Hand-over note after the customer visit: pocket camera quadcopter

The customer sells toys and printed promotional gifts. They want a small folding quadcopter with a forward-facing camera, for people who have never flown one. It is a cheap product, so cost matters at every step. They expect to sell 100,000 a year.

What they need:
- Folded, with everything fitted, it slides into their existing flat gift wallet, 125 x 75 x 12 mm inside.
- It opens with one hand. There are no loose parts and no tools.
- Ready to fly, it weighs no more than 40 g. It carries nothing but its own camera.
- It flies for 0.09 hours (5.4 minutes) of ordinary use on one charge.
- It recharges in about an hour from the USB micro-B lead already in their pack.
- It sends live 720p video to a phone by Wi-Fi. It can be flown from the phone or from their 2.4 GHz handset, at up to 40 m.
- The top has a flat, unbroken area of at least 40 x 30 mm for a printed logo.
- A worn motor can be changed without soldering.

Handling is rough. It must survive:
- a 30 N squeeze on whatever releases the fold;
- 20 N on the power control;
- a 20 N thumb on any folded rotor unit;
- a 10 N outward knock on any rotor support when it is open.

It is used indoors, in dry, still air.

The buyer is a moulder of small plastic goods with its own tools and hand-assembly benches. Long thin sections such as rotor blades don't fill below 0.7 mm in their tools, except where they taper to an edge. Nothing can be soldered at the assembly bench; circuit boards arrive finished, with any soldered wires already on them.

**Design reasoning**

**What the wallet and the weight demand**

I plan for 36 g, so each rotor lifts 9 gf in hover. The hard limits are 12 mm of thickness and 125 mm of length. The structural cases are the 20 N thumb on a folded unit and the 10 N knock on an open one.

**Getting four rotors flat**

1. *Tip the motors over.* A cheap coreless motor of this class is 6 mm in diameter and 14 mm long. Arms that swing round in plan leave it upright, and the can alone exceeds 12 mm. So each motor stands in a pod that folds inward through 90 degrees and lies level in the body.

2. *Swing each hinge 20 degrees.* The motors stand at x ±27, y ±45 mm. A folded propeller lies crosswise, about 21 mm from its hinge.
   - With hinges parallel to the body, a 40 mm propeller reaches 45 + 20 = 65 mm from the middle. That makes 130 mm, which is too long. A 36 mm one still makes 126 mm.
   - Swung 20 degrees, the tips reach 56.7 mm, or 113.5 mm overall.
   - More swing makes neighbouring tips cross. The tip's distance from the centreline is 27 - 21.4 cos 20° - 20 sin 20° = 0.05 mm; at 22 degrees it is negative.
   - This also fixes the propeller at 40 mm.

3. *Let the cell set the body's thickness.* The stack is cover 0.9, swelling room 0.4, cell 6, foam tape 0.5 and roof 0.9, which makes 8.7 mm. The folded pods fit in nearly the same height.

**Lift from a 40 mm propeller**

4. *Direct drive.* Ideal hover power is about 0.48 W per rotor. I allow 0.36 mN·m at 29,000 rpm, or 1.1 W at the shaft. The motor is rated at 0.45 mN·m and peaks at 0.75. At 39,000 rpm, lift is 36 x (39/29)² = 65 gf and torque 0.65 mN·m. That leaves thrust for climbing without a gearbox.

5. *Polypropylene blades.* They bend in a crash where a stiffer plastic would snap. They are 0.7 mm thick, the least that fills, and taper to 0.15 mm edges. Thinner blades would be lighter and have less drag.

**Pods that stand up by themselves**

6. *The pin crosses the motor axis.* Thrust then has no lever to fold the pod. A torsion spring of 0.4 mm wire gives about 2.5 N·mm upright and 8 N·mm folded. The pod's weight needs about 0.3 N·mm.

7. *Solid stops outward, a spring inward.* Upright, the pod rests on two ribs in its corner cup. The 10 N knock at the pod's shoulder gives 10 x 13.7 = 137 N·mm, or about 44 N on ribs 3.1 mm from the pin. A knock inward only folds the pod.

8. *One squeeze frees all four.* Each flank has an acetal bar with a pad and two toothed arms. Four separate catches would need two hands. A tooth engages its pod by 0.7 mm and is free after about 0.75 mm of its 1.4 mm stroke. The pad can travel 2 mm, so a sticking tooth is still drawn out. The bar is symmetrical and serves both sides.

9. *Two hands of pod.* The catch slot must face the middle of the body, so diagonal corners share a pod. They also share a direction of rotation, so each pod always takes the same motor.

**A thin body with four open corners**

10. *Roof, walls and hinge cups in one ABS moulding.* A shell split at half height would put the hinge bores on the joint and make screws carry hinge loads. Here the cover carries no hinge load.

11. *Tie the pockets back.* The blade slots nearly cut the corners off. A saddle under each folded motor and a 2.75 x 1.3 mm bridge to the nose or tail join them again. This is the most highly stressed place in the body.

12. *A lid that comes off for service.* Sixteen hooks close the thin edge and four screws secure it. Each hook bends 0.38 mm over about 5.5 mm, a strain of 1.5 x 0.9 x 0.38 / 5.5² = 1.7 %. The barbs slope, so the cover pries off once the screws are out.

**Power, picture and wires**

13. *One 250 mAh, 25C cell.* It can give 6.25 A against an expected peak of 5.3 A. Two poles of 3 A carry each side of the supply.

14. *Two boards.* The flight board lies behind the cell. The video board lies in the nose, next to the camera's short flex. Its 0.6 W chip heats the roof through a gap pad and an aluminium plate. The pad drops 0.6 x 0.001 / (3 x 0.000036) = 5.6 K.

15. *Plugged motors.* Each plug passes through a slot in the pod's floor. The leads loop round the hinge, run along the pocket's corner and enter through the latch window. Two 31 mm quarter-wave antennas lie under the roof.

**Making it**

- Shell, cover, pods and button: moulded ABS. Walls are about 1 mm, with draft. The shell needs a slide for the lens. Its hinge ears are drilled in a jig, because moulded bores would need four more slides.
- Propellers: moulded polypropylene, in two hands. Latch bars: moulded acetal.
- Hinge pins: headed from wire, knurled and blackened. Springs: wound.
- Heat spreader: stamped. Foams: die cut.
- Boards: etched, placed and reflowed before they reach the bench.
- Bought: motors, cell, camera, connectors, switch, video chip, gap pad, screws and feet.

**Putting it together, shell on its roof**

1. Push each motor into its pod and lay in the spring. Bring the pod into its cup on a slant, which winds the spring, then press in the pin.
2. Fit the heat spreader, barometer foam, gap pad and camera. Slide the video board on to the flex, lay in the flight board and drive five screws. Weave the antennas between their pips.
3. Drop in the latch bars with their springs. Plug in the motors and the video link.
4. Tape in the cell and plug it in. Lay in the button, snap on the cover, drive four screws and stick on the feet.
5. Press on the propellers.

To change a motor, pull its propeller, take off the cover and unplug the motor. Then drive out the hinge pin and lift out the pod and its spring, because the spring blocks the slot that the plug must pass. The motor then pulls out by hand.

**Check against the brief**

- Wallet: met. 113.5 x 65 mm, and up to 10.1 mm thick with the pods latched.
- One-handed opening: met by the layout; feel to be tested. For folding, the user must first line up the blades. Neighbouring tips clear by only 0.1 mm and stand about 5 mm past the hinge ears, exposed. Play can close that gap, so the swing must drop: 18 degrees gives 0.9 mm at 115.3 mm overall. The tips need a guard.
- 40 g: planned at 36 g; still to be summed from the parts, board components included.
- 5.4 minutes: 3.7 x 0.25 / 10 W = 0.0925 h, or 5.5 minutes. The need takes 97 % of the rated energy, before losses and ageing, so it isn't shown: fit a larger cell or cut the draw, then test.
- Charging: 50 minutes at 300 mA, plus the final taper; to be tested. That is 1.2 C, which the cell's maker must confirm. Charger and video supply are also unproven.
- 720p video, both ways of control, 40 m: provided for; range and frame rate to be tested. The picture may have to slow when the chip runs hot without rotor wash.
- Logo: met, with 48 x 33 mm clear.
- Motor change without soldering: met, but the pressed hinge pin must come out. Its grip when refitted is to be tested.
- 30 N squeeze: to be tested on the pad's stops, after working out the arms' stop ribs at 15 N each.
- 20 N on the button: a post behind the switch carries it at 10 MPa; the switch itself is to be tested.
- 20 N thumb: to be tested first. I estimate 44 MPa at the sharpest corner of a bridge, against a yield of 45. That leaves no margin, so the bridge must be thickened before the test.
- 10 N knock: estimated at 37 MPa at the shoulder, but 37 x 17.8 / 13.7 = 48 MPa at the motor's top, over the yield. Pod and cup must be strengthened, then tested.
- Blade thickness: met, at 0.7 mm.
- No bench soldering: met, if motors and cell are ordered with plugs fitted.
- Low cost: not costed; parts and bench time must be priced. Eight moulds are shared over 100,000 sets a year.
- Beginners: the spinning blades have no guards yet; ones that fold into the wallet's space must be added. Whether this sells as a toy must be asked of the customer.

design.py (build123d, millimetres) builds the pieces and their assembly, and ends with product, the parts list, where each made piece names the folder of its shop programs. Its other words: bodies: what moves as one, the first standing still; joins: how the copies of a body hold; joints: a tree, each at 0 in the pose drawn; after: joints that move first; flexible: thin and springy; stops: copies that meet at the end of a range; followers: pushed along until they touch; springs: their two ends; cables: drawn only; order: each copy with the way it comes from, and how far; show: about six seconds of the product at work; yearly: how many are made in a year; spec: the ratings, loads, sizes and flows of such a product; drives: what moves each axis; tools: tool points with their payload; balances: it walks, flies, swims or balances. Part 1 of 2:

FILE: design.py
"""Ultra-thin folding camera quadcopter. The nose points to -y; heights count from the underside of the shell."""
import functools
import math

from build123d import *


# Axes
MOTOR_X, MOTOR_Y = 27, 45
SWEEP = 20  # each pod folds along a line swung this far from x
PIN_Z, PIN_D = 4.6, 1.5
PIN_L, PIN_POINT, KNURL_D, KNURL_L = 11.5, 0.15, 1.53, 1.2
FOLD = 90
BLADE_ANGLES = {"front left": 69, "front right": 107, "rear left": 110, "rear right": 69}
CORNERS = {"front left": (1, -1), "front right": (-1, -1), "rear left": (1, 1), "rear right": (-1, 1)}
FOOT_D, FOOT_T, FOOT_U = 4, 0.5, 1.3

# Shell
TOP, RIM, SKIN, WALL, EDGE_R = 8.7, 0.6, 0.9, 1.0, 0.3
ROOF = TOP - SKIN
DRAFT, RIB_DRAFT, PLAY = 1, 0.6, 0.15
FLANK, FLANK_Y, WAIST, WAIST_Y = 27, 14, 23.2, 27.5
SLOT_END, SLOT_OUT, SLOT_IN, SLOT_KNEE_V = 17.2, 15.1, 10.3, -9.8
SPINE = [(10.2, 24, 14), (5.6, 33.5, 12)]  # flank of nose and tail: x, y, radius
NOSE_HALF, NOSE_NECK, NOSE_Y, TAIL_NECK, TAIL_Y = 4.75, 37.5, 42.6, (3.9, 39.3), 42.6
LENS_Z, LENS_D, LENS_BORE, GLASS_D, CHIN_DEPTH, BROW_Z = 3.9, 5.2, 5.4, 4, 1.4, 4.6

# Corner cup and pod pocket: u runs outward along the folding line, v toward the nearer end
CUP_U, CUP_V, CUP_FLAT, CUP_KNEE, CUP_BACK, CUP_LOW = 4.9, 5.6, 1.9, 1.6, -5.2, 6.3
POCKET_U, POCKET_V, POCKET_END = 3.8, 4.45, -16.1
FENCE_V, FENCE_RAMP, FENCE_TOP, FENCE_TIP, FENCE_TIP_Z = 5.35, (-2.7, -4.1), -15.5, -18.6, 3
EAR_R, EAR_V, EAR_HOLE, EAR_SINK = 1.8, 6.15, 1.5, 1.8
FLOOR_U, FLOOR_V = -2.5, 2.7  # opening under the folded pod
BRIDGE_V, BRIDGE_Z, GUSSET_END = 1.7, 1.3, -21.6
BRIDGE_END = -24.8  # the bridge runs on under the whole wall of nose and tail
SADDLE_U, SADDLE_Z, SADDLE_R, SADDLE_TIE_V = (-17.4, -14.4), 2.8, 3.3, -7.5
WINDOW_U = (-15.2, -7.5)  # latch window in the pocket wall
GUIDE_U, GUIDE_V = (-13.4, -11.9), 4.2
ANVIL_V, ANVIL_KNEE_Z, ANVIL_SLOPE = (1.2, 2.2), 1.9, 16  # two ribs in the cup that wind the spring and stop the pod
LEAD_POST_V, LEAD_POST_Z = (-3.2, -2.3), 2.4

# Snap windows in the roof, and vents in the walls of the blade slots: a point of the outline for each
HOOKS = [(26.6, 15.4), (15.2, 22), (6.3, 32.5), (23.5, 34.5)]
HOOK_W, HOOK_WINDOW, LEDGE_Z, LEDGE, BARB, HOOK_TOP = 2, (2.4, 1.0), 6.15, 0.4, 0.38, 7.4
BARB_SLOPE = math.tan(math.radians(30))
HOOK_ROOT, BARB_Z = WALL + LEDGE + 0.14, LEDGE_Z + BARB * BARB_SLOPE + 0.03
VENTS = [((15.2, 27.2), 4.2), ((12.7, SLOT_END), 2.2)]
VENT_SILL = 6.7

# Pod
POD_OUT, POD_IN, POD_V, POD_FLAT, POD_OUT_FLAT, POD_IN_FLAT = 4.5, 4.1, 4.2, 1.8, 1.6, 2
POD_BASE, POD_SHOULDER, POD_SKIRT, SKIRT_GAP, GUARD_U = 7.5, 18.3, 8.95, 0.1, 2
LUG_R, LUG_V, LUG_GAP, LUG_BORE = 1.9, 4.1, 2, 1.7
LUG_LIFT = 0.06  # the spring draws the pin to the low side of its bore, which lies so much higher
CATCH_U, CATCH_Z = (-1.6, 0.2), 14.4
NECK_Z, CHEEK_Z, BEVEL_V = 6.4, 4, 2.5
PLUG_SLOT_U, LEAD_NOTCH, LEAD_U = 0.1, (2.9, 0.65), 2.2

# Coreless motor 0614
MOTOR_D, MOTOR_L, MOTOR_TOP, MOTOR_BORE, MOTOR_GRIP, SHAFT_D, SHAFT_L = 6, 14, 22.4, 6.05, 2.8, 0.8, 3.6
MOTOR_SEAT = MOTOR_TOP - MOTOR_L
CRUSH_RIB, CRUSH_D = 0.4, 5.9  # the three sharp ribs hold a motor with about 20 N

# Propeller, from the underside of its hub
HUB_Z, HUB_D, HUB_H, HUB_BORE, HUB_RELIEF, PROP_PITCH = 23, 3.6, 4, 0.7, 0.9, 18
BLADE_EDGE, BLADE_TAPER, CAMBER, ROOT_ANGLE = 0.15, (1.8, 0.7), 0.04, 38  # the section tapers over these widths to its trailing and leading edges
BLADE_ROOT_T, BLADE_T = 1, 0.7  # between the tapers it keeps the least wall that the mould fills
# radius, width in plan, height of the middle
BLADE = [(1.1, 2.2, 2.1), (3, 2.8, 1.8), (5, 3.8, 1.7), (8, 5.5, 1.9), (11, 6.4, 2.2), (14, 6.4, 2.4), (17, 5.3, 2.5), (19, 3.3, 2.6), (20, 1.1, 2.6)]

# Pod spring, 2.5 N mm upright and 8 folded; its legs press the coil into a cradle of the pod, clear of the pin
COIL_WIRE, COIL_R, COIL_TURNS, COIL_PITCH, COIL_LEG, COIL_PRELOAD, COIL_U = 0.4, 1.4, 8, 0.41, 3.4, 40, -0.15
CHEEK_U, LEG_U = COIL_U - COIL_R - COIL_WIRE / 2, COIL_U + COIL_R + COIL_WIRE / 2
POD_ENTRY = (-2.2, 2)  # u and z from which the pod comes into its cup, so that the spring's free leg starts inside the ribs

# Latch. A tooth lets go after half of its travel. Each end of the bar has its own stop and the pad can go further, so one tooth that sticks is still drawn out.
LATCH_TRAVEL, PAD_TRAVEL, LATCH_Z, LATCH_PLAY = 1.4, 2, (3.1, 6.4), 0.1
PAD_X, PAD_HALF, PAD_T, PAD_Z, RECESS_X = 27, 10, 1.3, (1.2, 7.6), 25.8
ARM_X, ARM_T, ARM_ROOT_Y, ARM_KNEE_Y, ARM_END_Y, WEB_X, WEB_T = 22.2, 3.4, (4.3, 6.9), 27, 31.4, 21.7, 1.2
ARM_RELIEF, BEARER_Y = (0.7, 20.7, 23.3), 7.2
BLOCK_U, BLOCK_V = (-13.5, -10.7), (-6, -4.75)
TOOTH_U, TOOTH_NOSE, TOOTH_ROOT_V, TOOTH_CLEAR = (-14.2, -13), 0.2, -4.45, 0.25
TOOTH_LIFT = 0.2  # the pod's lip passes under the tooth before the motor lands in its saddle
TOOTH_LOW = LATCH_Z[0] + TOOTH_LIFT
TOOTH_TOP = TOOTH_LOW + TOOTH_NOSE + TOOTH_U[1] - TOOTH_U[0]
RETURN_D, RETURN_WIRE, RETURN_COILS, RETURN_FREE, RETURN_Z = 3, 0.3, 6, 8, 6.15  # 0.8 N at rest and 1.8 pressed
RETURN_X, RETURN_RAMP, PIP = 18.9, (2.4, 4.5), (2.45, 1, 1.5)  # seat, heights of its ramp, and the pip's diameter, width and length
RETURN_SEAT = RETURN_D / 2 + PLAY
RETURN_L = PAD_X - PAD_T - RETURN_X

# Inside
CELL, CELL_Y, TAPE, BAY_X = (33, 20, 6), -3.6, (26, 16, 0.5), 17.9
RIB_Z, FORK_Z, FORK_SLOT = 3, (1, 2.3), 1
BAY_FORK_Y, LOBE_FORK, HOOK_GUARD = 3.5, (23.8, 18.5), (19.9, 33.9, 35.7)
ANTENNA_X, ANTENNA_PIPS, PIP_D, CHANNEL_Y = -20.2, (18.5, 21.5, 24.5, 27.5), 1, 15.35
SCREW_D, SCREW_L, SCREW_HEAD = 1.2, 3, (2.3, 1)
BOSS_D, PILOT_D, SCREW_CLEAR, WELL_D, WELL_DEPTH = 2.8, 0.95, 1.5, 2.6, 1.3
COVER_SCREW = (23.8, 12.4)
BOARD_Z, BOARD_T = 4.5, 0.8
BOARD_TOP = BOARD_Z + BOARD_T
FLIGHT_HALF = [(16.2, 7.7, 0.6), (16.2, 15.8, 0.6), (8.8, 15.8, 1), (8.8, 23.4), (5.9, 29.6), (3.3, 30.4, 1), (3.3, 34.4), (2.5, 37.4), (2.5, 40, 0.6)]
VIDEO_HALF = [(5.6, -30.3, 0.6), (8.8, -23.4), (8.8, -15, 0.6)]
FLIGHT_SCREWS, VIDEO_SCREWS = [(5.95, 25.7), (-5.95, 25.7), (0, 9.3)], [(6.5, -17.3), (-6.5, -17.3)]
CAMERA_W, CAMERA_L, CAMERA_Y, FLEX, FLEX_Z, FLEX_BOW, FLEX_STIFF = 6.5, 3, -40.1, (6.6, 0.2), 3.95, 1, 3.5
BUTTON_Y, BUTTON_D, BUTTON_FLANGE, BUTTON_PROUD, BUTTON_GAP = 32.3, 4.6, 6, 0.2, 0.3
SWITCH, SWITCH_STEM, SWITCH_TRAVEL = (4.2, 2.8, 1.4), (1.8, 0.5), 0.25  # C&K KMR2
BUTTON_TRAVEL = BUTTON_GAP + SWITCH_TRAVEL
BOARD_POSTS, POST_D = [(15.1, 11.2), (-15.1, 11.2), (0, BUTTON_Y)], 1.6
FLIGHT_LED, VIDEO_LED, CHARGE_LED, LED_HOLE = (7.6, 19.5), (5.2, -26.9), (0, 37.8), 1.6
BARO, BARO_FOAM, FOAM_R = (0, 37.8), (4.5, 4.5, 2), 1
GRILLE, GRILLE_PITCH, GRILLES = (1.2, 4), 2.6, [(10.5, 8), (-18.5, 6), (-25.5, 3)]  # slot, pitch, and y and count of each row
VIDEO_CHIP, VIDEO_CHIP_Y, GAP_PAD, SPREADER_T = (7, 7, 1.1), -21.5, (6, 6, 1), 0.5
SPREADER_HALF = [(3.4, -35.5, 1), (3.4, -30.6, 1), (4.9, -30.6, 0.6), (8.7, -23, 1), (8.7, -19.4, 1), (3.4, -19.4, 1), (3.4, -16.5, 1)]
CELL_POLES, LINK_POLES, LEAD_D, LINK_D, CELL_LEAD_D, CELL_LEAD_X = 5, 4, 0.5, 0.4, 0.9, 11
ANTENNAS, QUARTER_WAVE = [(-7, 15.7), (-4.3, -16.2)], 31  # at 2.4 GHz
ACH_PITCH, ACH_L, ACH_H, ACH_WALL = 1.2, 4.3, 1.4, 0.9  # JST ACH
PICO, PICO_PITCH, PICO_PLUG, PICO_GRIP = (6.1, 11.25, 2), 1.5, (4, 8.4, 1.4), 1.6  # Molex Pico-Lock, 5 poles
USB_Y, USB_MOUTH, USB_TONGUE, USB_SHELL, USB_H, USB_OPENING = 26, (6.9, 1.85), (5, 0.6), 0.3, 4.8, (8.2, 3.2)  # USB micro-B
FLEX_SOCKET, FLEX_SOCKET_Y, FLEX_GRIP = (7.8, 3.2, 1), -28.45, 2.1  # Hirose FH26, 21 ways
# place on the board and the way its lead leaves
MOTOR_SOCKETS = {"front left": (6.8, 10.4, 0), "front right": (-6.8, 10.4, 180), "rear left": (12.5, 13.1, 0), "rear right": (-12.5, 13.1, 180)}
CELL_SOCKET, LINK_SOCKET, LINK_HOLES, LINK_PITCH = (0, 19.45, -90), (-3, -21.7, 90), (-15.2, 8.75), 1.27

SIN, COS = math.sin(math.radians(SWEEP)), math.cos(math.radians(SWEEP))
CORNER = Pos(MOTOR_X, MOTOR_Y) * Rot(0, 0, SWEEP)
LIFT = Pos(0, 0, FOOT_T)
UP = (Align.CENTER, Align.CENTER, Align.MIN)


def plan(u, v):
    """x and y of a point of the rear left corner."""
    return MOTOR_X + u * COS - v * SIN, MOTOR_Y + u * SIN + v * COS


def both_sides(half):
    """Corners of a whole outline from those of its +x half."""
    return half + [(-c[0], *c[1:]) for c in reversed(half)]


def outline(corners, inset=0.0):
    """A sketch through corners (x, y) or (x, y, radius), anticlockwise, set in by inset."""
    points, ends = [Vector(*c[:2]) for c in corners], []
    for before, point, after, corner in zip(points[-1:] + points, points, points[1:] + points[:1], corners):
        come, go = (point - before).normalized(), (after - point).normalized()
        turn = math.atan2(come.cross(go).Z, come.dot(go))
        point += Vector(-come.Y - go.Y, come.X + go.X) * (inset / (1 + come.dot(go)))
        radius = max(corner[2] - inset * math.copysign(1, turn), 0.4) if len(corner) > 2 else 0
        reach = radius * math.tan(abs(turn) / 2)
        ends.append((point - come * reach, point + go * reach, come))
    arcs = [[Edge.make_tangent_arc(a, way, b)] if (a - b).length > 1e-6 else [] for a, b, way in ends]
    return Face(Wire([e for arc, here, there in zip(arcs, ends, ends[1:] + ends[:1]) for e in arc + [Edge.make_line(here[1], there[0])]]))


def oblong(x0, x1, y0, y1):
    return outline([(x0, y0), (x1, y0), (x1, y1), (x0, y1)])


def disc(d, x=0, y=0):
    return Face(Wire.make_circle(d / 2, Plane((x, y, 0))))


def drafted(sketch, z0, z1, angle=DRAFT):
    """The sketch extruded from z0 to z1; it narrows on the way by the draft angle, or widens if that is negative."""
    solid = Solid.extrude(Pos(0, 0, z0) * sketch, (0, 0, z1 - z0))
    sides = [f for f in solid.faces() if abs(f.normal_at().Z) < 0.5]
    return solid.draft(sides, Plane((0, 0, z0), z_dir=(0, 0, z1 - z0)), angle) if angle else solid


def rib(sketch, tip, root):
    """A rib or boss of that size at its tip."""
    return drafted(sketch, tip, root, -RIB_DRAFT)


def across(profile, y0, y1):
    """A profile of (x, z) points extruded along y."""
    return Solid.extrude(Face(Wire.make_polygon([(x, y0, z) for x, z in profile])), (0, y1 - y0, 0))


def along(profile, x0, x1):
    """A profile of (y, z) points extruded along x."""
    return Solid.extrude(Face(Wire.make_polygon([(x0, y, z) for y, z in profile])), (x1 - x0, 0, 0))


def pair(*solids):
    return [s for one in solids for s in (one, one.mirror(Plane.YZ))]


def four(*solids):
    return [s for one in pair(*solids) for s in (one, one.mirror(Plane.XZ))]


def body_corners(nose, tail):
    """The outline of the body at its roof."""
    quarter = [(FLANK, FLANK_Y, 12), (WAIST, WAIST_Y, 25), plan(CUP_BACK + 0.6, -POCKET_V), (*plan(POCKET_END, -POCKET_V), 0.5), (*plan(POCKET_END, SLOT_KNEE_V), 4),
               (SLOT_OUT, SLOT_END, 1.2), (SLOT_IN, SLOT_END, 1.2), *SPINE]
    front = [(c[0], -c[1], *c[2:]) for c in reversed(quarter)]
    return both_sides([(NOSE_HALF, -nose, 0.5), (NOSE_HALF, -NOSE_NECK, 8), *front, *quarter, (*TAIL_NECK, 3), (NOSE_HALF, tail, 0.5)])


OUTSIDE = body_corners(NOSE_Y, TAIL_Y)
INSIDE = body_corners(NOSE_Y - CHIN_DEPTH, TAIL_Y)


@functools.cache
def on_wall(x, y):
    """The place on the body's outline nearest to x, y: its x runs along the wall, its y inward."""
    wire = outline(OUTSIDE).outer_wire()
    point = wire.closest_points(Vector(x, y))[0]
    return Plane(point, x_dir=wire.tangent_at(point), z_dir=(0, 0, 1)).location


def snap_windows():
    """Openings in the roof, through which the mould forms the ledges that the cover's hooks catch."""
    w, depth = HOOK_WINDOW
    window = drafted(oblong(-w / 2, w / 2, WALL - 0.05, WALL - 0.05 + depth), LEDGE_Z, TOP + 1, -RIB_DRAFT)
    return four(*(on_wall(*at) * window for at in HOOKS))


def wall_notches():
    """Openings from the rim upward: latch windows, latch pads and vents."""
    latch = CORNER * drafted(oblong(*WINDOW_U, -POCKET_V - 1.6, -POCKET_V + 0.3), -1, ROOF - 0.1, RIB_DRAFT)
    vents = [on_wall(*at) * drafted(oblong(-w / 2, w / 2, -0.5, 1.6), ROOF - 0.1, -1, -RIB_DRAFT) for at, w in VENTS]
    pad = drafted(oblong(FLANK - 1.6, FLANK + 0.5, -PAD_HALF - PLAY, PAD_HALF + PLAY), ROOF, -1, -RIB_DRAFT)
    return [*four(latch, *vents), *pair(pad)]


def finger_recesses():
    """The roof's edge stands back over each latch pad, so that a fingertip can follow the pad in."""
    recess = outline([(RECESS_X, 1 - PAD_HALF), (FLANK + 0.1, -PAD_HALF - 0.1), (FLANK + 1, -PAD_HALF - 0.1), (FLANK + 1, PAD_HALF + 0.1), (FLANK + 0.1, PAD_HALF + 0.1), (RECESS_X, PAD_HALF - 1)])
    return pair(drafted(recess, TOP + 0.1, ROOF, RIB_DRAFT))


def chin_relief():
    """What is taken from the lower corners of the nose to leave the round lens boss."""
    with BuildPart() as relief:
        with BuildSketch(Plane.XZ.offset(NOSE_Y - CHIN_DEPTH)):
            Polygon((-6, -1), (6, -1), (6, BROW_Z + 1), (LENS_Z - 0.3, LENS_Z - 0.2), (0.3 - LENS_Z, LENS_Z - 0.2), (-6, BROW_Z + 1), align=None)
            with Locations((0, LENS_Z)):
                Circle(LENS_Z, mode=Mode.SUBTRACT)
        extrude(amount=CHIN_DEPTH + 1)
    return relief.part


def rim_height(u):
    return TOP - (TOP - CUP_LOW) * (u - CUP_KNEE) / (CUP_U - CUP_KNEE)


def corner_cup():
    """One corner of the shell: hinge cup with its ears, the fence of the pod's pocket and the bridge to the spine."""
    cup = [(CUP_BACK, -CUP_V), (CUP_KNEE, -CUP_V, 0.5), (CUP_U, -CUP_FLAT, 0.5), (CUP_U, CUP_FLAT, 0.5), (CUP_KNEE, CUP_V, 0.5), (FENCE_RAMP[0], CUP_V), (FENCE_RAMP[1], FENCE_V),
           (FENCE_TIP, FENCE_V), (FENCE_TIP, POCKET_V), (CUP_KNEE, POCKET_V), (POCKET_U, CUP_FLAT), (POCKET_U, -CUP_FLAT), (CUP_KNEE, -POCKET_V), (CUP_BACK, -POCKET_V)]
    bed = POCKET_V + 0.4
    floor = [(WINDOW_U[1], -bed), (CUP_KNEE, -bed), (POCKET_U + 0.4, -CUP_FLAT), (POCKET_U + 0.4, CUP_FLAT), (CUP_KNEE, bed), (SADDLE_U[1], bed),
             (SADDLE_U[1], FLOOR_V), (FLOOR_U, FLOOR_V, 0.6), (FLOOR_U, -FLOOR_V, 0.6), (WINDOW_U[1], -FLOOR_V)]
    saddle = [(SADDLE_U[0], -POCKET_V), (POCKET_END + 0.3, SADDLE_TIE_V), (POCKET_END + 0.3, -bed), (SADDLE_U[1], -bed), (SADDLE_U[1], POCKET_V), (SADDLE_U[0], POCKET_V)]
    anvil = [(LEG_U, 0.5), (POCKET_U + 0.3, 0.5), (POCKET_U + 0.3, NECK_Z), (LEG_U + (NECK_Z - ANVIL_KNEE_Z) * math.tan(math.radians(ANVIL_SLOPE)), NECK_Z), (LEG_U, ANVIL_KNEE_Z)]
    gusset = [(SADDLE_U[0] + 0.5, 0.5), (SADDLE_U[0] + 0.5, SADDLE_Z), (FENCE_TIP, SADDLE_Z), (GUSSET_END, BRIDGE_Z), (GUSSET_END, 0.5)]
    with BuildPart() as corner:
        add(drafted(outline(cup), TOP, 0, -DRAFT))
        for side in (1, -1):  # hinge ears
            with BuildSketch(Plane.XZ.offset(-side * EAR_V)):
                with Locations((0, PIN_Z)):
                    Circle(EAR_R)
                    Rectangle(3 * EAR_R, 2 * EAR_R, align=(Align.CENTER, Align.MIN), mode=Mode.SUBTRACT)
            extrude(amount=side * (EAR_V - FENCE_V + 0.3))
            add(drafted(oblong(-EAR_R, EAR_R, *sorted((side * (FENCE_V - 0.3), side * EAR_V))), PIN_Z, TOP))
        add(across([(CUP_KNEE, TOP), (CUP_U + 1, rim_height(CUP_U + 1)), (CUP_U + 1, TOP + 1), (CUP_KNEE, TOP + 1)], -8, 8), mode=Mode.SUBTRACT)
        tip = FENCE_TIP - 1
        add(across([(FENCE_TOP, TOP), (tip, TOP), (tip, FENCE_TIP_Z + 0.3), (FENCE_TIP, FENCE_TIP_Z + 0.3)], 3, 7), mode=Mode.SUBTRACT)
        add(across([(FENCE_TOP, 0), (FENCE_TIP, FENCE_TIP_Z - 0.2), (tip, FENCE_TIP_Z - 0.2), (tip, 0)], 3, 7), mode=Mode.SUBTRACT)
        extrude(outline(floor), SKIN)
        for side in (1, -1):  # the spring's fixed leg slides down one of these ribs, and the upright pod lands on their level tops
            add(across(anvil, -POCKET_V, POCKET_V).intersect(rib(oblong(0, CUP_U, *sorted(side * v for v in ANVIL_V)), NECK_Z, 0)))
        add(rib(oblong(FLOOR_U, FLOOR_U + SKIN, *LEAD_POST_V), LEAD_POST_Z, 0.5))  # keeps the leads in the corner that the folded pod leaves free
        guide = [(GUIDE_V, 0.5), (bed, 0.5), (bed, ROOF), (POCKET_V + 0.05, ROOF), (GUIDE_V + 0.05, PIN_Z + 1)]
        add(along(guide, *GUIDE_U))  # keeps the folded pod over its tooth
        with BuildPart():  # the folded motor lands in this saddle, which ties fence and bridge to the body
            extrude(outline(saddle), SADDLE_Z)
            with Locations(Pos(SADDLE_U[1], 0, PIN_Z - MOTOR_D / 2 + SADDLE_R) * Rot(0, 90, 0)):
                Cylinder(SADDLE_R, 8, mode=Mode.SUBTRACT)
        extrude(oblong(BRIDGE_END, SADDLE_U[1], BRIDGE_V, POCKET_V), BRIDGE_Z)
        add(across(gusset, POCKET_V - SKIN, POCKET_V))
    return CORNER * corner.part.solid()


def fork(x0, x1, x, y):
    """A rib from the roof almost to the cover; its slot at x pinches two leads side by side, and the cover shuts them in."""
    slot = drafted(oblong(x - FORK_SLOT / 2, x + FORK_SLOT / 2, y - 1, y + 1), FORK_Z[1], 0, -RIB_DRAFT)
    return rib(oblong(x0, x1, y - SKIN / 2, y + SKIN / 2), FORK_Z[0], ROOF + 0.2).cut(slot)


def antenna_pips():
    """Places of the pips between which each antenna weaves, and the side on which each stands."""
    return [(y, (-1) ** k) for k, y in enumerate(ANTENNA_PIPS)]


def roof_ribs():
    """All that hangs from the roof."""
    root, cell_y = ROOF + 0.2, (CELL_Y - CELL[1] / 2 - 0.2, CELL_Y + CELL[1] / 2 + 0.2)
    keeper, stop, back = LATCH_Z[1] + LATCH_PLAY, ARM_X - ARM_T - LATCH_TRAVEL, BAY_X - SKIN
    guide = [(ARM_X + 0.03, PAD_HALF + PLAY, 0.5), (FLANK - 0.6, PAD_HALF + PLAY), (FLANK - 0.6, PAD_HALF + PLAY + WEB_T), (ARM_X + 0.03, PAD_HALF + PLAY + WEB_T)]
    latch = four(rib(outline(guide), RIB_Z, root),  # guide and outer stop
                 rib(oblong(SLOT_OUT + 0.3, stop - 0.03, ARM_END_Y - 1.5, ARM_END_Y - 1.5 + SKIN), RIB_Z, root),  # stop of the arm's end
                 CORNER * rib(oblong(BLOCK_U[0] - 0.5, BLOCK_U[1], BLOCK_V[0] - 0.3 - SKIN, BLOCK_V[0] - 0.3), keeper, root),  # keeps the tooth down
                 rib(oblong(RETURN_X, PAD_X - PAD_T - PAD_TRAVEL - 0.3, BEARER_Y, BEARER_Y + SKIN), keeper, root),  # keeps the pad level
                 drafted(disc(BOSS_D, *COVER_SCREW), WELL_DEPTH + SKIN, root, -DRAFT))
    seat = [(back + 0.2, RETURN_RAMP[0]), (BAY_X - 0.3, RETURN_RAMP[0]), (RETURN_X - 0.03, RETURN_RAMP[1]), (RETURN_X + 0.01, root), (back + 0.2, root)]
    bay = pair(rib(oblong(back, BAY_X - 0.2, -BAY_FORK_Y, BAY_FORK_Y), RETURN_RAMP[0], root),  # side of the cell bay
               across(seat, -1, 1).intersect(rib(oblong(back, RETURN_X + 1, -0.6, 0.6), RETURN_RAMP[0], root)).solid(),  # its ramp loads the return spring as the bar goes in
               rib(oblong(5, 11, cell_y[1], cell_y[1] + SKIN), RIB_Z, root),
               rib(oblong(9.4, 14.4, cell_y[0] - SKIN, cell_y[0]), FORK_Z[0], root))  # also the side of a channel for link and antenna
    leads = four(fork(back, WEB_X - PAD_TRAVEL - 0.05, BAY_X + FORK_SLOT / 2, BAY_FORK_Y),  # also the pad's stop
                 fork(ARM_X + 0.2, LOBE_FORK[0] + 1.6, *LOBE_FORK),
                 rib(oblong(HOOK_GUARD[0], HOOK_GUARD[0] + SKIN, *HOOK_GUARD[1:]), FORK_Z[0], root))  # keeps the leads off the cover's hook
    pips = [drafted(disc(PIP_D, ANTENNA_X + side * (PIP_D + LEAD_D / 2) / 2, end * y), keeper + 0.1, root, -DRAFT) for y, side in antenna_pips() for end in (1, -1)]
    boards = [drafted(disc(d, *at), BOARD_TOP, root, -DRAFT) for d, places in ((BOSS_D, FLIGHT_SCREWS + VIDEO_SCREWS), (POST_D, BOARD_POSTS)) for at in places]
    y = CAMERA_Y + CAMERA_L / 2 - SKIN / 2
    camera = [*pair(rib(oblong(CAMERA_W / 2 + PLAY, NOSE_HALF - 0.6, y, y + SKIN), RIB_Z - 1, root)), rib(oblong(-4, 4, y + 0.1, y + SKIN - 0.1), LENS_Z + CAMERA_W / 2 + 0.1, root)]
    return [*latch, *bay, *leads, *pips, *boards, *camera]


def shell_moulding():
    """The top shell as it leaves its mould."""
    with BuildPart() as shell:
        add(drafted(outline(OUTSIDE), TOP, RIM, -DRAFT))
        fillet(shell.faces().sort_by(Axis.Z)[-1].edges(), EDGE_R)
        with BuildSketch(Plane.XZ.offset(NOSE_Y - CHIN_DEPTH)):  # lens boss
            with Locations((0, LENS_Z)):
                Circle(LENS_Z)
        extrude(amount=CHIN_DEPTH + 0.2)
        add(chin_relief(), mode=Mode.SUBTRACT)
        add(four(corner_cup()))
        add(drafted(outline(INSIDE, WALL - SKIN * math.tan(math.radians(DRAFT))), ROOF, -1, -DRAFT), mode=Mode.SUBTRACT)
        add(wall_notches(), mode=Mode.SUBTRACT)
        add(finger_recesses(), mode=Mode.SUBTRACT)
        add(roof_ribs())
        ledge = along([(0.5, LEDGE_Z - 1.4), (0.8, LEDGE_Z - 1.4), (WALL + LEDGE, LEDGE_Z - 0.4), (WALL + LEDGE, LEDGE_Z), (0.5, LEDGE_Z)], -HOOK_W / 2, HOOK_W / 2)
        add(four(*(on_wall(*at) * ledge for at in HOOKS)))
        add(snap_windows(), mode=Mode.SUBTRACT)
        with Locations(Plane.XZ.offset(NOSE_Y - CHIN_DEPTH) * Pos(0, LENS_Z)):
            Cylinder(LENS_BORE / 2, 2 * CHIN_DEPTH + 1, mode=Mode.SUBTRACT)
        for points, mouth, floor in ((screw_points(COVER_SCREW, True), WELL_DEPTH + SKIN, ROOF - 0.8), (FLIGHT_SCREWS + VIDEO_SCREWS, BOARD_TOP, ROOF + 0.2)):
            with Locations(*(Pos(x, y, mouth) for x, y in points)):  # screw pilots
                Cone(PILOT_D / 2 + (floor - mouth) * 0.006, PILOT_D / 2 - (floor - mouth) * 0.006, floor - mouth, align=UP, mode=Mode.SUBTRACT)
                Cone(PILOT_D / 2 + 0.2, PILOT_D / 2 - 0.05, 0.4, align=UP, mode=Mode.SUBTRACT)
    return shell.part


def make_top_shell():
    with BuildPart() as shell:
        add(shell_moulding())
        ear = CORNER * Pos(0, EAR_V, PIN_Z) * Rot(-90, 0, 0)
        pin_hole = turned((0, -2 * EAR_V - 0.5), (EAR_HOLE / 2, -2 * EAR_V - 0.5), (EAR_HOLE / 2, (EAR_HOLE - EAR_SINK) / 2), (EAR_SINK / 2, 0), (0, 0))
        add(four(ear * pin_hole.solid()), mode=Mode.SUBTRACT)
    return shell.part


def screw_points(at, both_ends=False):
    return [(sx * at[0], sy * at[1]) for sy in ((1, -1) if both_ends else (1,)) for sx in (1, -1)]


def pod_underside(reach=8):
    """The room under the pod's tower, in which its skirt follows the rim of the cup."""
    low = rim_height(CUP_U) + SKIRT_GAP
    return across([(-reach, -1), (reach, -1), (reach, low), (CUP_U, low), (POCKET_U, rim_height(POCKET_U) + SKIRT_GAP), (CUP_KNEE - 0.2, POD_SKIRT + 0.1),
                   (CUP_KNEE - 0.2, POD_BASE), (-reach, POD_BASE)], -reach, reach)


def pod_opening():
    """The slot through the floor that passes the motor's plug and then takes the spring's moving leg, with a notch for the leads."""
    half = [(PLUG_SLOT_U, LUG_GAP), (LEG_U, LUG_GAP), (LEG_U, LEAD_NOTCH[1]), LEAD_NOTCH]
    return drafted(outline([(u, -v) for u, v in half] + half[::-1]), MOTOR_SEAT, NECK_Z - 0.1, -RIB_DRAFT)


def crush_rib():
    """A sharp rib that bites the foot of the motor can, and higher up only touches it."""
    bite, touch = CRUSH_RIB, CRUSH_RIB - (MOTOR_D - CRUSH_D) / 2
    sizes = [(MOTOR_SEAT, bite), (MOTOR_SEAT + MOTOR_GRIP + 1, bite), (MOTOR_SEAT + MOTOR_GRIP + 2, touch), (POD_SHOULDER - 1, touch), (POD_SHOULDER, 0.1)]
    with BuildPart() as part:
        for z, size in sizes:
            with BuildSketch(Plane((CRUSH_D / 2 + CRUSH_RIB, 0, z))):
                RegularPolygon(size, 4)
        loft(ruled=True)
    return part.part


def pod(hand):
    """A motor pod; hand is the side of its catch slot."""
    tower = [(POD_OUT, -POD_OUT_FLAT, 0.4), (POD_OUT, POD_OUT_FLAT, 0.4), (POD_FLAT, POD_V, 0.4), (-POD_FLAT, POD_V, 0.4), (-POD_IN, POD_IN_FLAT, 0.4),
             (-POD_IN, -POD_IN_FLAT, 0.4), (-POD_FLAT, -POD_V, 0.4), (POD_FLAT, -POD_V, 0.4)]
    neck = [(CHEEK_U, -LUG_V + 0.3), (CUP_KNEE, -LUG_V + 0.3), (POCKET_U - 0.2, -POD_OUT_FLAT), (POCKET_U - 0.2, POD_OUT_FLAT), (CUP_KNEE, LUG_V - 0.3), (CHEEK_U, LUG_V - 0.3)]
    with BuildPart() as part:
        add(drafted(outline(tower), CUP_LOW, MOTOR_TOP, RIB_DRAFT))
        add(pod_underside(), mode=Mode.SUBTRACT)
        add(drafted(oblong(-8, GUARD_U, -8, 8), POD_SHOULDER, MOTOR_TOP + 1, -RIB_DRAFT), mode=Mode.SUBTRACT)  # leaves the motor guard
        extrude(Plane.XY.offset(NECK_Z) * outline(neck), POD_SKIRT + 0.3 - NECK_Z)  # roof of the spring's cradle, and the pod's level stop
        add(rib(oblong(CHEEK_U - SKIN, CHEEK_U, -LUG_GAP - 0.1, LUG_GAP + 0.1), CHEEK_Z, POD_BASE + 0.3))  # side of the cradle
        for side in (1, -1):  # hinge lugs
            with BuildPart() as lug:
                with BuildSketch(Plane.XZ.offset(-side * (LUG_V + 0.1))):
                    with Locations((0, PIN_Z)):
                        Circle(LUG_R)
                        Rectangle(2 * LUG_R, POD_SKIRT + 0.3 - PIN_Z, align=(Align.CENTER, Align.MIN))
                extrude(amount=side * (LUG_V - LUG_GAP + 0.3))
                chamfer(lug.faces().sort_by(Axis.Y)[-1 if side > 0 else 0].edges().sort_by(Axis.Z)[:-1], 0.5)
                add(drafted(oblong(-LUG_R - 0.05, LUG_R + 0.05, *sorted((side * LUG_GAP, side * LUG_V))), POD_SKIRT + 0.2, 0, RIB_DRAFT), mode=Mode.INTERSECT)
        add(pod_opening(), mode=Mode.SUBTRACT)
        with Locations((0, 0, MOTOR_SEAT)):  # seat of the 6 mm motor can
            Cylinder(MOTOR_BORE / 2, MOTOR_GRIP, align=UP, mode=Mode.SUBTRACT)
        add(drafted(disc(MOTOR_BORE), MOTOR_SEAT + MOTOR_GRIP, MOTOR_TOP + 1, -RIB_DRAFT), mode=Mode.SUBTRACT)  # leads the motor in
        with PolarLocations(0, 3, start_angle=60):
            add(crush_rib())
        add(drafted(oblong(*CATCH_U, *sorted((hand * 2, hand * 5))), CATCH_Z, POD_SHOULDER + 1, -RIB_DRAFT), mode=Mode.SUBTRACT)
        bevel = [(CATCH_U[0], POD_SHOULDER), (CATCH_U[0], POD_SHOULDER + 1), (CATCH_U[0] - 2, POD_SHOULDER + 1), (CATCH_U[0] - 2, POD_SHOULDER - 2)]
        add(across(bevel, *sorted((hand * BEVEL_V, hand * 5))), mode=Mode.SUBTRACT)  # meets the tooth's ramp
        with Locations(Plane.XZ * Pos(0, PIN_Z + LUG_LIFT)):
            Cylinder(LUG_BORE / 2, 3 * LUG_V, mode=Mode.SUBTRACT)
    return part.part


def make_pod_a():
    return pod(1)


def make_pod_b():
    return pod(-1)


def blade_line(row, hand, face=0, more=0.0):
    """Five points from trailing to leading edge at one radius: on the middle line, or on the upper (1) or lower (-1) face; more carries the line on past both edges."""
    radius, width, height = row
    slope = min(PROP_PITCH / (2 * math.pi * radius), math.tan(math.radians(ROOT_ANGLE)))
    core = BLADE_ROOT_T if radius < HUB_D / 2 else BLADE_T
    trail, lead = (min(taper, width / 3) for taper in BLADE_TAPER)
    spots = [(-width / 2 - more, BLADE_EDGE), (trail - width / 2, core), ((trail - lead) / 2, core), (width / 2 - lead, core), (width / 2 + more, BLADE_EDGE)]
    return [Vector(radius, hand * y, height + y * slope + face * t / 2 * math.hypot(1, slope) + CAMBER * width * (0.5 - (2 * y / width) ** 2)) for y, t in spots]


def blade_face(line):
    """One face of a section: its cambered middle, and an arc from there to each edge."""
    middle = Edge.make_three_point_arc(*line[1:4])
    return [Edge.make_tangent_arc(line[1], -(middle % 0), line[0]), middle, Edge.make_tangent_arc(line[3], middle % 1, line[4])]


def propeller(hand):
    """Two cambered aerofoil blades of even pitch on a domed hub; hand 1 turns anticlockwise."""
    sections = []
    for row in BLADE:
        top, bottom = (blade_line(row, hand, face) for face in (1, -1))
        sections.append(Face(Wire([*blade_face(top), Edge.make_line(top[4], bottom[4]), *blade_face(bottom)[::-1], Edge.make_line(bottom[0], top[0])])))
    with BuildPart() as prop:
        Cylinder(HUB_D / 2, HUB_H, align=UP)
        fillet(prop.edges().sort_by(Axis.Z)[-1], 0.7)
        chamfer(prop.edges().sort_by(Axis.Z)[0], 0.8, 0.3)
        blade = loft(sections)
        add(blade.rotate(Axis.Z, 180))
        with BuildSketch():  # three lands grip the 0.8 mm shaft and yield into the corners between them
            RegularPolygon(HUB_BORE / 2, 3, major_radius=False)
            Circle(HUB_RELIEF / 2, mode=Mode.INTERSECT)
        extrude(amount=MOTOR_TOP + SHAFT_L - HUB_Z, mode=Mode.SUBTRACT)
        Cone(HUB_RELIEF / 2 + 0.15, HUB_BORE / 2 - 0.05, 0.4, align=UP, mode=Mode.SUBTRACT)
    return prop.part


def make_propeller_a():
    return propeller(-1)


def make_propeller_b():
    return propeller(1)


def cover_outline():
    return outline(INSIDE, WALL + 0.02)


def cover_hook():
    """A snap hook in the frame of its place on the wall; the barb slopes both ways, so that the cover pries off once its screws are out."""
    back = WALL + LEDGE + 0.08
    barb = WALL + LEDGE - BARB
    profile = [(HOOK_ROOT, SKIN), (HOOK_ROOT + SKIN + 0.05, SKIN), (back + SKIN, HOOK_TOP), (back + 0.2, HOOK_TOP), (barb, BARB_Z + 0.15), (barb, BARB_Z), (back, BARB_Z - (back - barb) * BARB_SLOPE)]
    return along(profile, -HOOK_W, HOOK_W).intersect(rib(oblong(0.1 - HOOK_W / 2, HOOK_W / 2 - 0.1, 0, 4), HOOK_TOP + 0.1, 0)).solid()


def barb_reliefs():
    """Notches in the cover's edge, through which the mould forms the barbs."""
    return four(*(on_wall(*at) * drafted(oblong(-HOOK_W / 2 - 0.1, HOOK_W / 2 + 0.1, -0.5, HOOK_ROOT), -1, BARB_Z, 0) for at in HOOKS))


@functools.cache
def make_bottom_cover():
    """The flat lid of the underside."""
    with BuildPart() as cover:
        extrude(cover_outline(), SKIN)
        chamfer(cover.faces().sort_by(Axis.Z)[0].edges(), 0.2)
        for at, w in VENTS:  # tabs that close the wall notches up to the vents
            tab = oblong(PLAY - w / 2, w / 2 - PLAY, 0.05, 0.05 + SKIN)
            add(four(on_wall(*at) * rib(tab, VENT_SILL, RIM), on_wall(*at) * drafted(oblong(0.3 - w / 2, w / 2 - 0.3, 0.3, 1.8), RIM, SKIN + 0.6, 0)))
        sill = oblong(WINDOW_U[0] + 0.25, BLOCK_U[1] - 1.2, BLOCK_V[0], BLOCK_V[1])
        bearer = oblong(WEB_X - 1, PAD_X - PAD_T - PAD_TRAVEL - 0.3, BEARER_Y, BEARER_Y + SKIN)
        add(four(CORNER * rib(sill, LATCH_Z[0] - LATCH_PLAY, RIM), rib(bearer, LATCH_Z[0] - LATCH_PLAY, RIM)))  # carry the latch bar
        add(pair(drafted(oblong(RECESS_X - 0.3, FLANK, -PAD_HALF, PAD_HALF), -1, SKIN + 1, 0)), mode=Mode.SUBTRACT)  # room for the fingertip on each pad
        back = CAMERA_Y + CAMERA_L + 0.03
        add(drafted(oblong(-NOSE_HALF, NOSE_HALF, -NOSE_Y, back), LENS_Z - CAMERA_W / 2, SKIN + 1, 0), mode=Mode.SUBTRACT)  # bed of the camera
        add(along([(back, RIM), (back + 1.1, RIM), (back + 1, RIB_Z - 0.8), (back + 0.4, RIB_Z - 0.8), (back, RIB_Z - 1.5)], -2, 2))  # wedges the camera forward
        add(barb_reliefs(), mode=Mode.SUBTRACT)
        add(four(*(on_wall(*at) * cover_hook() for at in HOOKS)))
        with Locations(*screw_points(COVER_SCREW, True)):  # screw wells
            with Locations((0, 0, 0.3)):
                Cylinder(WELL_D / 2 + SKIN, WELL_DEPTH + SKIN - 0.3, align=UP)
            Cylinder(WELL_D / 2, WELL_DEPTH, align=UP, mode=Mode.SUBTRACT)
            Cylinder(SCREW_CLEAR / 2, TOP, mode=Mode.SUBTRACT)
        with BuildSketch():
            with Locations((0, BUTTON_Y)):
                Circle(BUTTON_D / 2 + PLAY)
            with Locations((0, USB_Y)):
                RectangleRounded(*USB_OPENING, 0.6)
            with Locations(*screw_points(FLIGHT_LED), *screw_points(VIDEO_LED), CHARGE_LED):
                Circle(LED_HOLE / 2)
            for y, count in GRILLES:
                with Locations((0, y)), GridLocations(GRILLE_PITCH, 0, count, 1):
                    SlotOverall(GRILLE[1], GRILLE[0], rotation=90)
        extrude(amount=SKIN, mode=Mode.SUBTRACT)
    return cover.part


def pip_window():
    """The opening in the latch bar's web, through which the mould forms the underside of the spring's pip."""
    back = PAD_X - PAD_T
    return drafted(oblong(back - PIP[2] - 0.2, back + 0.03, -PIP[1] / 2, PIP[1] / 2), RETURN_Z, LATCH_Z[0] - 1, -RIB_DRAFT)


def make_latch_bar():
    """Pad, two stiff cored arms and their teeth; the same piece serves both sides."""
    inner, back, side = ARM_X - ARM_T, PAD_X - PAD_T, PAD_HALF + PLAY - LATCH_PLAY
    (low, high), (heel, nose), (relief, relief_start, relief_end) = LATCH_Z, TOOTH_U, ARM_RELIEF
    arm = [(back + 0.3, RETURN_SEAT), (back + 0.3, side), (ARM_X, side, 0.4), (ARM_X, ARM_KNEE_Y, 3), plan(BLOCK_U[1], BLOCK_V[1]), plan(BLOCK_U[0], BLOCK_V[1]), plan(BLOCK_U[0], BLOCK_V[0]),
           (inner, ARM_END_Y, 1), (inner, relief_end + 1), (inner + relief, relief_end, 1), (inner + relief, relief_start, 1), (inner, relief_start - 1),  # passes a hook of the cover
           (inner, ARM_ROOT_Y[1], 1), (WEB_X, ARM_ROOT_Y[0], 1), (WEB_X, RETURN_SEAT)]
    core = [(WEB_X + WEB_T, RETURN_SEAT + WEB_T), (back, RETURN_SEAT + WEB_T), (back, side - WEB_T), (WEB_X + WEB_T, side - WEB_T)]
    groove = [(inner + WEB_T, ARM_ROOT_Y[1] + 0.6), (ARM_X - WEB_T, ARM_ROOT_Y[1] + 0.6), (ARM_X - WEB_T, relief_start - 1), (inner + WEB_T, relief_start - 1)]
    # The tooth's tip follows the motor can, toward which it moves a little as the pad is pressed.
    tip = [(-math.sqrt((MOTOR_D / 2 + TOOTH_CLEAR) ** 2 - (PIN_Z - z) ** 2) - LATCH_TRAVEL * SIN, z) for z in (TOOTH_LOW, (TOOTH_LOW + TOOTH_TOP) / 2, TOOTH_TOP)]
    ramp = [(heel, TOOTH_LOW), (nose, TOOTH_LOW), (nose, TOOTH_LOW + TOOTH_NOSE), (heel, TOOTH_TOP)]
    tooth = across(ramp, TOOTH_ROOT_V - 0.1, 0).intersect(along([(BLOCK_V[0], TOOTH_LOW), *tip, (BLOCK_V[0], TOOTH_TOP)], heel - 1, nose + 1))
    root = [(heel, TOOTH_ROOT_V), (heel, TOOTH_ROOT_V - 0.2), (BLOCK_U[0] + 0.1, BLOCK_V[1] - 0.3), (nose + 0.6 * COS / SIN, TOOTH_ROOT_V - 0.6), (nose, TOOTH_ROOT_V)]
    pad = outline([(back, -PAD_HALF), (PAD_X, -PAD_HALF, 0.5), (PAD_X, PAD_HALF, 0.5), (back, PAD_HALF)])
    with BuildPart() as bar:
        add(drafted(outline(arm), low, high, RIB_DRAFT))
        for pocket in (core, groove):  # coring
            extrude(Plane.XY.offset(high) * outline([(*c, 0.4) for c in pocket]), low + WEB_T - high, mode=Mode.SUBTRACT)
        add(CORNER * tooth.solid().fuse(drafted(outline(root), low, TOOTH_TOP, 0)))  # with the ramp on which the pod clicks in
        extrude(Plane.XY.offset(low) * oblong(WEB_X, back + 0.3, 0, RETURN_SEAT + 0.3), WEB_T)  # web under the return spring
        mirror(about=Plane.XZ)
        add(pip_window(), mode=Mode.SUBTRACT)
        add([drafted(pad, low, z, RIB_DRAFT) for z in PAD_Z])
        with BuildPart():  # the return spring is pushed on this pip and stays there
            add(Pos(back + 0.2, 0, RETURN_Z) * Rot(0, -90, 0) * turned((0, 0), (PIP[0] / 2, 0), (PIP[0] / 2, PIP[2] - 0.3), (PIP[0] / 2 - 0.4, PIP[2] + 0.2), (0, PIP[2] + 0.2)))
            Box(3 * PAD_X, PIP[1], 3 * TOP, mode=Mode.INTERSECT)
    return bar.part


def make_power_button():
    top, face, nub = BOARD_Z - SWITCH[2] - SWITCH_STEM[1] - BUTTON_GAP - SKIN, -SKIN - BUTTON_PROUD, SWITCH_STEM[0] / 2 + 0.3
    return turned((0, face), (BUTTON_D / 2 - 0.3, face), (BUTTON_D / 2, face + 0.3), (BUTTON_D / 2, 0), (BUTTON_FLANGE / 2, 0), (BUTTON_FLANGE / 2, SKIN), (nub, SKIN), (nub, top), (0, top))


def make_pod_spring():
    """A torsion spring about z, as it sits with the pod upright."""
    length = COIL_TURNS * COIL_PITCH
    with BuildPart() as spring:
        with BuildLine() as wire:
            coil = Helix(COIL_PITCH, length, COIL_R, center=(0, 0, -length / 2))
            Line(coil @ 0 - (coil % 0) * COIL_LEG, coil @ 0)
            Line(coil @ 1, coil @ 1 + (coil % 1) * COIL_LEG)
        with BuildSketch(Plane(coil @ 0 - (coil % 0) * COIL_LEG, z_dir=coil % 0)):
            Circle(COIL_WIRE / 2)
        sweep(path=wire.wire(), is_frenet=True)
    return spring.part


def make_latch_spring():
    with BuildPart() as spring:
        with BuildSketch():
            Circle(RETURN_D / 2)
            Circle(RETURN_D / 2 - RETURN_WIRE, mode=Mode.SUBTRACT)
        extrude(amount=RETURN_L)
    return spring.part


def board(half, holes):
    with BuildPart() as bare:
        extrude(outline(both_sides(half)), BOARD_T)
        with Locations(*((x, y, BOARD_T) for x, y in holes)):
            Hole(SCREW_CLEAR / 2)
    return bare.part


def make_flight_board():
    return board(FLIGHT_HALF, FLIGHT_SCREWS)


def make_video_board():
    return board(VIDEO_HALF, VIDEO_SCREWS)


def make_heat_spreader():
    """Takes the video chip's heat to the roof of the nose, away from the cell."""
    with BuildPart() as plate:
        extrude(outline(both_sides(SPREADER_HALF)), SPREADER_T)
    return plate.part


def make_gap_pad():
    """The chip presses a tenth of the way into it."""
    with BuildPart() as pad:
        Box(*GAP_PAD, align=UP)
    return pad.part

def make_video_chip():
    with BuildPart() as chip:
        Box(*VIDEO_CHIP, align=UP)
    return chip.part


def foam(size):
    with BuildPart() as pad:
        with BuildSketch():
            RectangleRounded(size[0], size[1], FOAM_R)
        extrude(amount=size[2])
    return pad.part


def make_cell_tape():
    return foam(TAPE)


def make_barometer_foam():
    """The sensor's lid presses a quarter of the way into it."""
    return foam(BARO_FOAM)


def turned(*profile):
    """A profile of (radius, z) points revolved about z."""
    with BuildPart() as part:
        with BuildSketch(Plane.XZ):
            Polygon(*profile, align=None)
        revolve(axis=Axis.Z)
    return part.part


def make_motor_stator():
    """Can, brush cap, bush tube and magnet."""
    can, bush, top = MOTOR_D / 2, SHAFT_D / 2 + 0.02, MOTOR_L
    return turned((0, 0), (can - 0.2, 0), (can, 0.2), (can, top - 0.25), (can - 0.25, top), (1.1, top), (1.1, top + 0.3), (bush, top + 0.3), (bush, 3.8), (2, 3.8), (2, top - 1.4),
                  (0.9, top - 1.4), (0.9, top - 0.4), (can - 0.3, top - 0.4), (can - 0.3, 1.6), (0, 1.6))


def make_motor_rotor():
    """Shaft, commutator and cup winding."""
    shaft, end = SHAFT_D / 2, MOTOR_L + SHAFT_L
    return turned((0, 1.65), (0.7, 1.65), (0.7, 2.9), (2.55, 2.9), (2.55, MOTOR_L - 1.6), (2.15, MOTOR_L - 1.6), (2.15, 3.7), (shaft, 3.7), (shaft, end - 0.15), (shaft - 0.1, end), (0, end))


def pin_profile():
    shank, knurl, end = PIN_D / 2, KNURL_D / 2, PIN_L - PIN_POINT
    return [(0, 0), (shank - PIN_POINT, 0), (shank, PIN_POINT), (shank, end - KNURL_L - PIN_POINT), (knurl, end - KNURL_L), (knurl, end), (knurl - PIN_POINT, PIN_L), (0, PIN_L)]


def make_hinge_pin():
    """Its outer end is knurled to 1.6 over the crests and bites in the ear; the band is drawn plain at its mean diameter"""
    return turned(*pin_profile())


def make_screw():
    """A pan-head tapping screw with a cross recess."""
    shank, head, top = SCREW_D / 2, SCREW_HEAD[0] / 2, SCREW_HEAD[1]
    with BuildPart() as part:
        add(turned((0, -SCREW_L), (0.15, -SCREW_L), (shank, 0.9 - SCREW_L), (shank, 0), (head, 0), (head, top - 0.4), (head - 0.35, top), (0, top)))
        with Locations((0, 0, top)), PolarLocations(0, 2, angular_range=180):
            Box(1.3, 0.3, 1, mode=Mode.SUBTRACT)
    return part.part


def make_foot():
    return turned((0, -FOOT_T), (FOOT_D / 2 - 0.3, -FOOT_T), (FOOT_D / 2, 0), (0, 0))


def make_cell():
    """A 602030 pouch with its protection board under tape."""
    with BuildPart() as cell:
        Box(*CELL, align=UP)
        fillet(cell.edges(), 1)
    return cell.part


def make_camera():
    """Sensor holder and lens barrel, looking along z from the holder's front face."""
    barrel = CAMERA_Y + NOSE_Y - 0.1
    with BuildPart() as camera:
        with Locations((0, 0, -CAMERA_L)):
            Box(CAMERA_W, CAMERA_W, CAMERA_L, align=UP)
        add(turned((0, 0), (LENS_D / 2, 0), (LENS_D / 2, barrel - 0.2), (LENS_D / 2 - 0.2, barrel), (GLASS_D / 2 + 0.2, barrel), (GLASS_D / 2, barrel - 0.3), (GLASS_D / 2, barrel - 1), (0, barrel - 1)))
    return camera.part


def make_camera_flex():
    """The camera's 21-way ribbon, with a bow of slack before its stiffened end."""
    start, end = CAMERA_Y + CAMERA_L, FLEX_SOCKET_Y - FLEX_SOCKET[1] / 2 + FLEX_GRIP
    stiff = end - FLEX_STIFF
    with BuildPart() as flex:
        with BuildSketch(Plane.YZ):
            with BuildLine():
                faces = [Spline((start, z), ((start + stiff) / 2, z + FLEX_BOW), (stiff, z), tangents=((1, 0), (1, 0))) for z in (0, FLEX[1])]
                Line(faces[0] @ 0, faces[1] @ 0)
                Polyline((stiff, 0), (end, 0), (end, FLEX[1]), (stiff, FLEX[1]))
            make_face()
        extrude(amount=FLEX[0], both=True)
        neck = CAMERA_W / 2 - 0.75
        extrude(outline(both_sides([(neck, start), (neck, stiff - 0.5), (FLEX[0] / 2, stiff + 0.5), (FLEX[0] / 2, end)])), 2 * FLEX_BOW, mode=Mode.INTERSECT)
    return flex.part


def make_lens():
    with BuildPart() as lens:
        with BuildSketch(Plane.XZ):
            with BuildLine():
                Polyline((0, 1), (0, 0), (GLASS_D / 2, 0), (GLASS_D / 2, 0.4))
                TangentArc((0, 1), (GLASS_D / 2, 0.4), tangent=(1, 0))
            make_face()
        revolve(axis=Axis.Z)
    return lens.part


def plug_body(poles, tight=0.0):
    """The keyed outline of a JST ACH plug, whose lead leaves toward +x; z points away from the board."""
    half = poles * ACH_PITCH / 2 + 0.3 + tight / 2
    key = [(ACH_L / 2, half), (0.6, half), (0.6, half + 0.3), (-0.4, half + 0.3), (-0.4, half), (ACH_WALL - ACH_L / 2, half)]
    return drafted(outline(key + [(x, -y) for x, y in reversed(key)]), 0.2, ACH_H, 0)


def socket(poles):
    with BuildPart() as part:
        Box(ACH_L, poles * ACH_PITCH + 2 * ACH_WALL, ACH_H, align=UP)
        add(plug_body(poles), mode=Mode.SUBTRACT)
    return part.part


def plug(poles):
    with BuildPart() as part:
        add(plug_body(poles, 0.02))
        with Locations((0.4, 0, ACH_H)), GridLocations(0, ACH_PITCH, 1, poles):
            Box(1.4, 0.5, 0.4, mode=Mode.SUBTRACT)
    return part.part


def make_motor_socket():
    return socket(2)


def make_motor_plug():
    return plug(2)


def cell_plug_nose(tight=0.0):
    """The keyed part of the cell's plug that enters its socket from +x."""
    length, half, low = PICO_PLUG[0], PICO_PLUG[1] / 2 + tight / 2, (PICO[2] - PICO_PLUG[2]) / 2
    high = low + PICO_PLUG[2]
    return along([(-half, low), (half, low), (half, high - 0.5), (half - 0.5, high), (0.5 - half, high), (-half, high - 0.5)], PICO[0] / 2 - length, PICO[0] / 2)


def make_cell_socket():
    with BuildPart() as part:
        Box(*PICO, align=UP)
        add(cell_plug_nose(), mode=Mode.SUBTRACT)
    return part.part


def make_cell_plug():
    with BuildPart() as part:
        add(cell_plug_nose(0.02))
        with Locations(((PICO[0] + PICO_GRIP) / 2, 0, 0.1)):
            Box(PICO_GRIP, PICO_PLUG[1] + 0.4, PICO[2] - 0.1, align=UP)
    return part.part


def make_link_socket():
    return socket(LINK_POLES)


def make_link_plug():
    return plug(LINK_POLES)


def make_charge_socket():
    """An upright USB micro-B socket, whose shell is soldered through the board by three legs; the legs are left off"""
    x, y = USB_MOUTH[0] / 2, USB_MOUTH[1] / 2
    mouth = both_sides([(x - 0.75, -y), (x, 0.75 - y), (x, y)])
    with BuildPart() as part:
        extrude(outline(mouth, -USB_SHELL), USB_H)
        extrude(Plane.XY.offset(USB_H) * outline(mouth), -3.6, mode=Mode.SUBTRACT)
        with Locations((0, y - 0.28 - USB_TONGUE[1] / 2)):
            Box(*USB_TONGUE, USB_H - 0.8, align=UP)
    return part.part


def make_flex_socket():
    """Its mouth toward +x, with the lock closed."""
    with BuildPart() as part:
        Box(FLEX_SOCKET[1], FLEX_SOCKET[0], FLEX_SOCKET[2], align=UP)
        with Locations(((FLEX_SOCKET[1] - FLEX_GRIP) / 2, 0, BOARD_Z - FLEX_Z - FLEX[1])):
            Box(FLEX_GRIP, FLEX[0] + 0.06, FLEX[1], align=UP, mode=Mode.SUBTRACT)
    return part.part


def make_switch_body():
    with BuildPart() as part:
        Box(*SWITCH, align=UP)
        with Locations((0, 0, SWITCH[2] - 0.4 - SWITCH_TRAVEL)):
            Cylinder(SWITCH_STEM[0] / 2 + 0.03, 1, align=UP, mode=Mode.SUBTRACT)
    return part.part


def make_switch_stem():
    return turned((0, SWITCH[2] - 0.4), (SWITCH_STEM[0] / 2, SWITCH[2] - 0.4), (SWITCH_STEM[0] / 2, SWITCH[2] + SWITCH_STEM[1]), (0, SWITCH[2] + SWITCH_STEM[1]))


def corner(name):
    """The frame of one corner: x outward along its folding line, y along its hinge pin."""
    sx, sy = CORNERS[name]
    return LIFT * Pos(sx * MOTOR_X, sy * MOTOR_Y) * Rot(0, 0, math.degrees(math.atan2(sy * SIN, sx * COS)))


def hinge(name):
    """The middle of a hinge; z is the axis about which its pod folds."""
    return corner(name) * Pos(0, 0, PIN_Z) * Rot(90, 0, 0)


def rotor(name, z):
    sx, sy = CORNERS[name]
    return LIFT * Pos(sx * MOTOR_X, sy * MOTOR_Y, z) * Rot(0, 0, BLADE_ANGLES[name])


def under_board(x, y, way=0):
    return LIFT * Pos(x, y, BOARD_Z) * Rot(0, 0, way) * Rot(180, 0, 0)


def point(place, x=0, y=0, z=0):
    return [round(v, 3) for v in (place * Pos(x, y, z)).position]


def way(place, x=0, y=0, z=1):
    return [round(a - b, 5) for a, b in zip((place * Pos(x, y, z)).position, place.position)]


CW, CCW = ("front left", "rear right"), ("front right", "rear left")
SIDES = {"left": LIFT, "right": LIFT * Rot(0, 0, 180)}
BOARD_SEATS = [under_board(*at) for at in VIDEO_SCREWS + FLIGHT_SCREWS]
COVER_SEATS = [LIFT * Pos(*at, WELL_DEPTH) * Rot(180, 0, 0) for at in screw_points(COVER_SCREW, True)]
NOSE = LIFT * Pos(0, CAMERA_Y, LENS_Z) * Rot(90, 0, 0)

if __name__ == "__main__":
    pod_a, pod_b, prop_a, prop_b = make_pod_a(), make_pod_b(), make_propeller_a(), make_propeller_b()
    stator, armature, pin, coil, foot = make_motor_stator(), make_motor_rotor(), make_hinge_pin(), make_pod_spring(), make_foot()
    latch, latch_spring, screw = make_latch_bar(), make_latch_spring(), make_screw()
    motor_socket, motor_plug = make_motor_socket(), make_motor_plug()
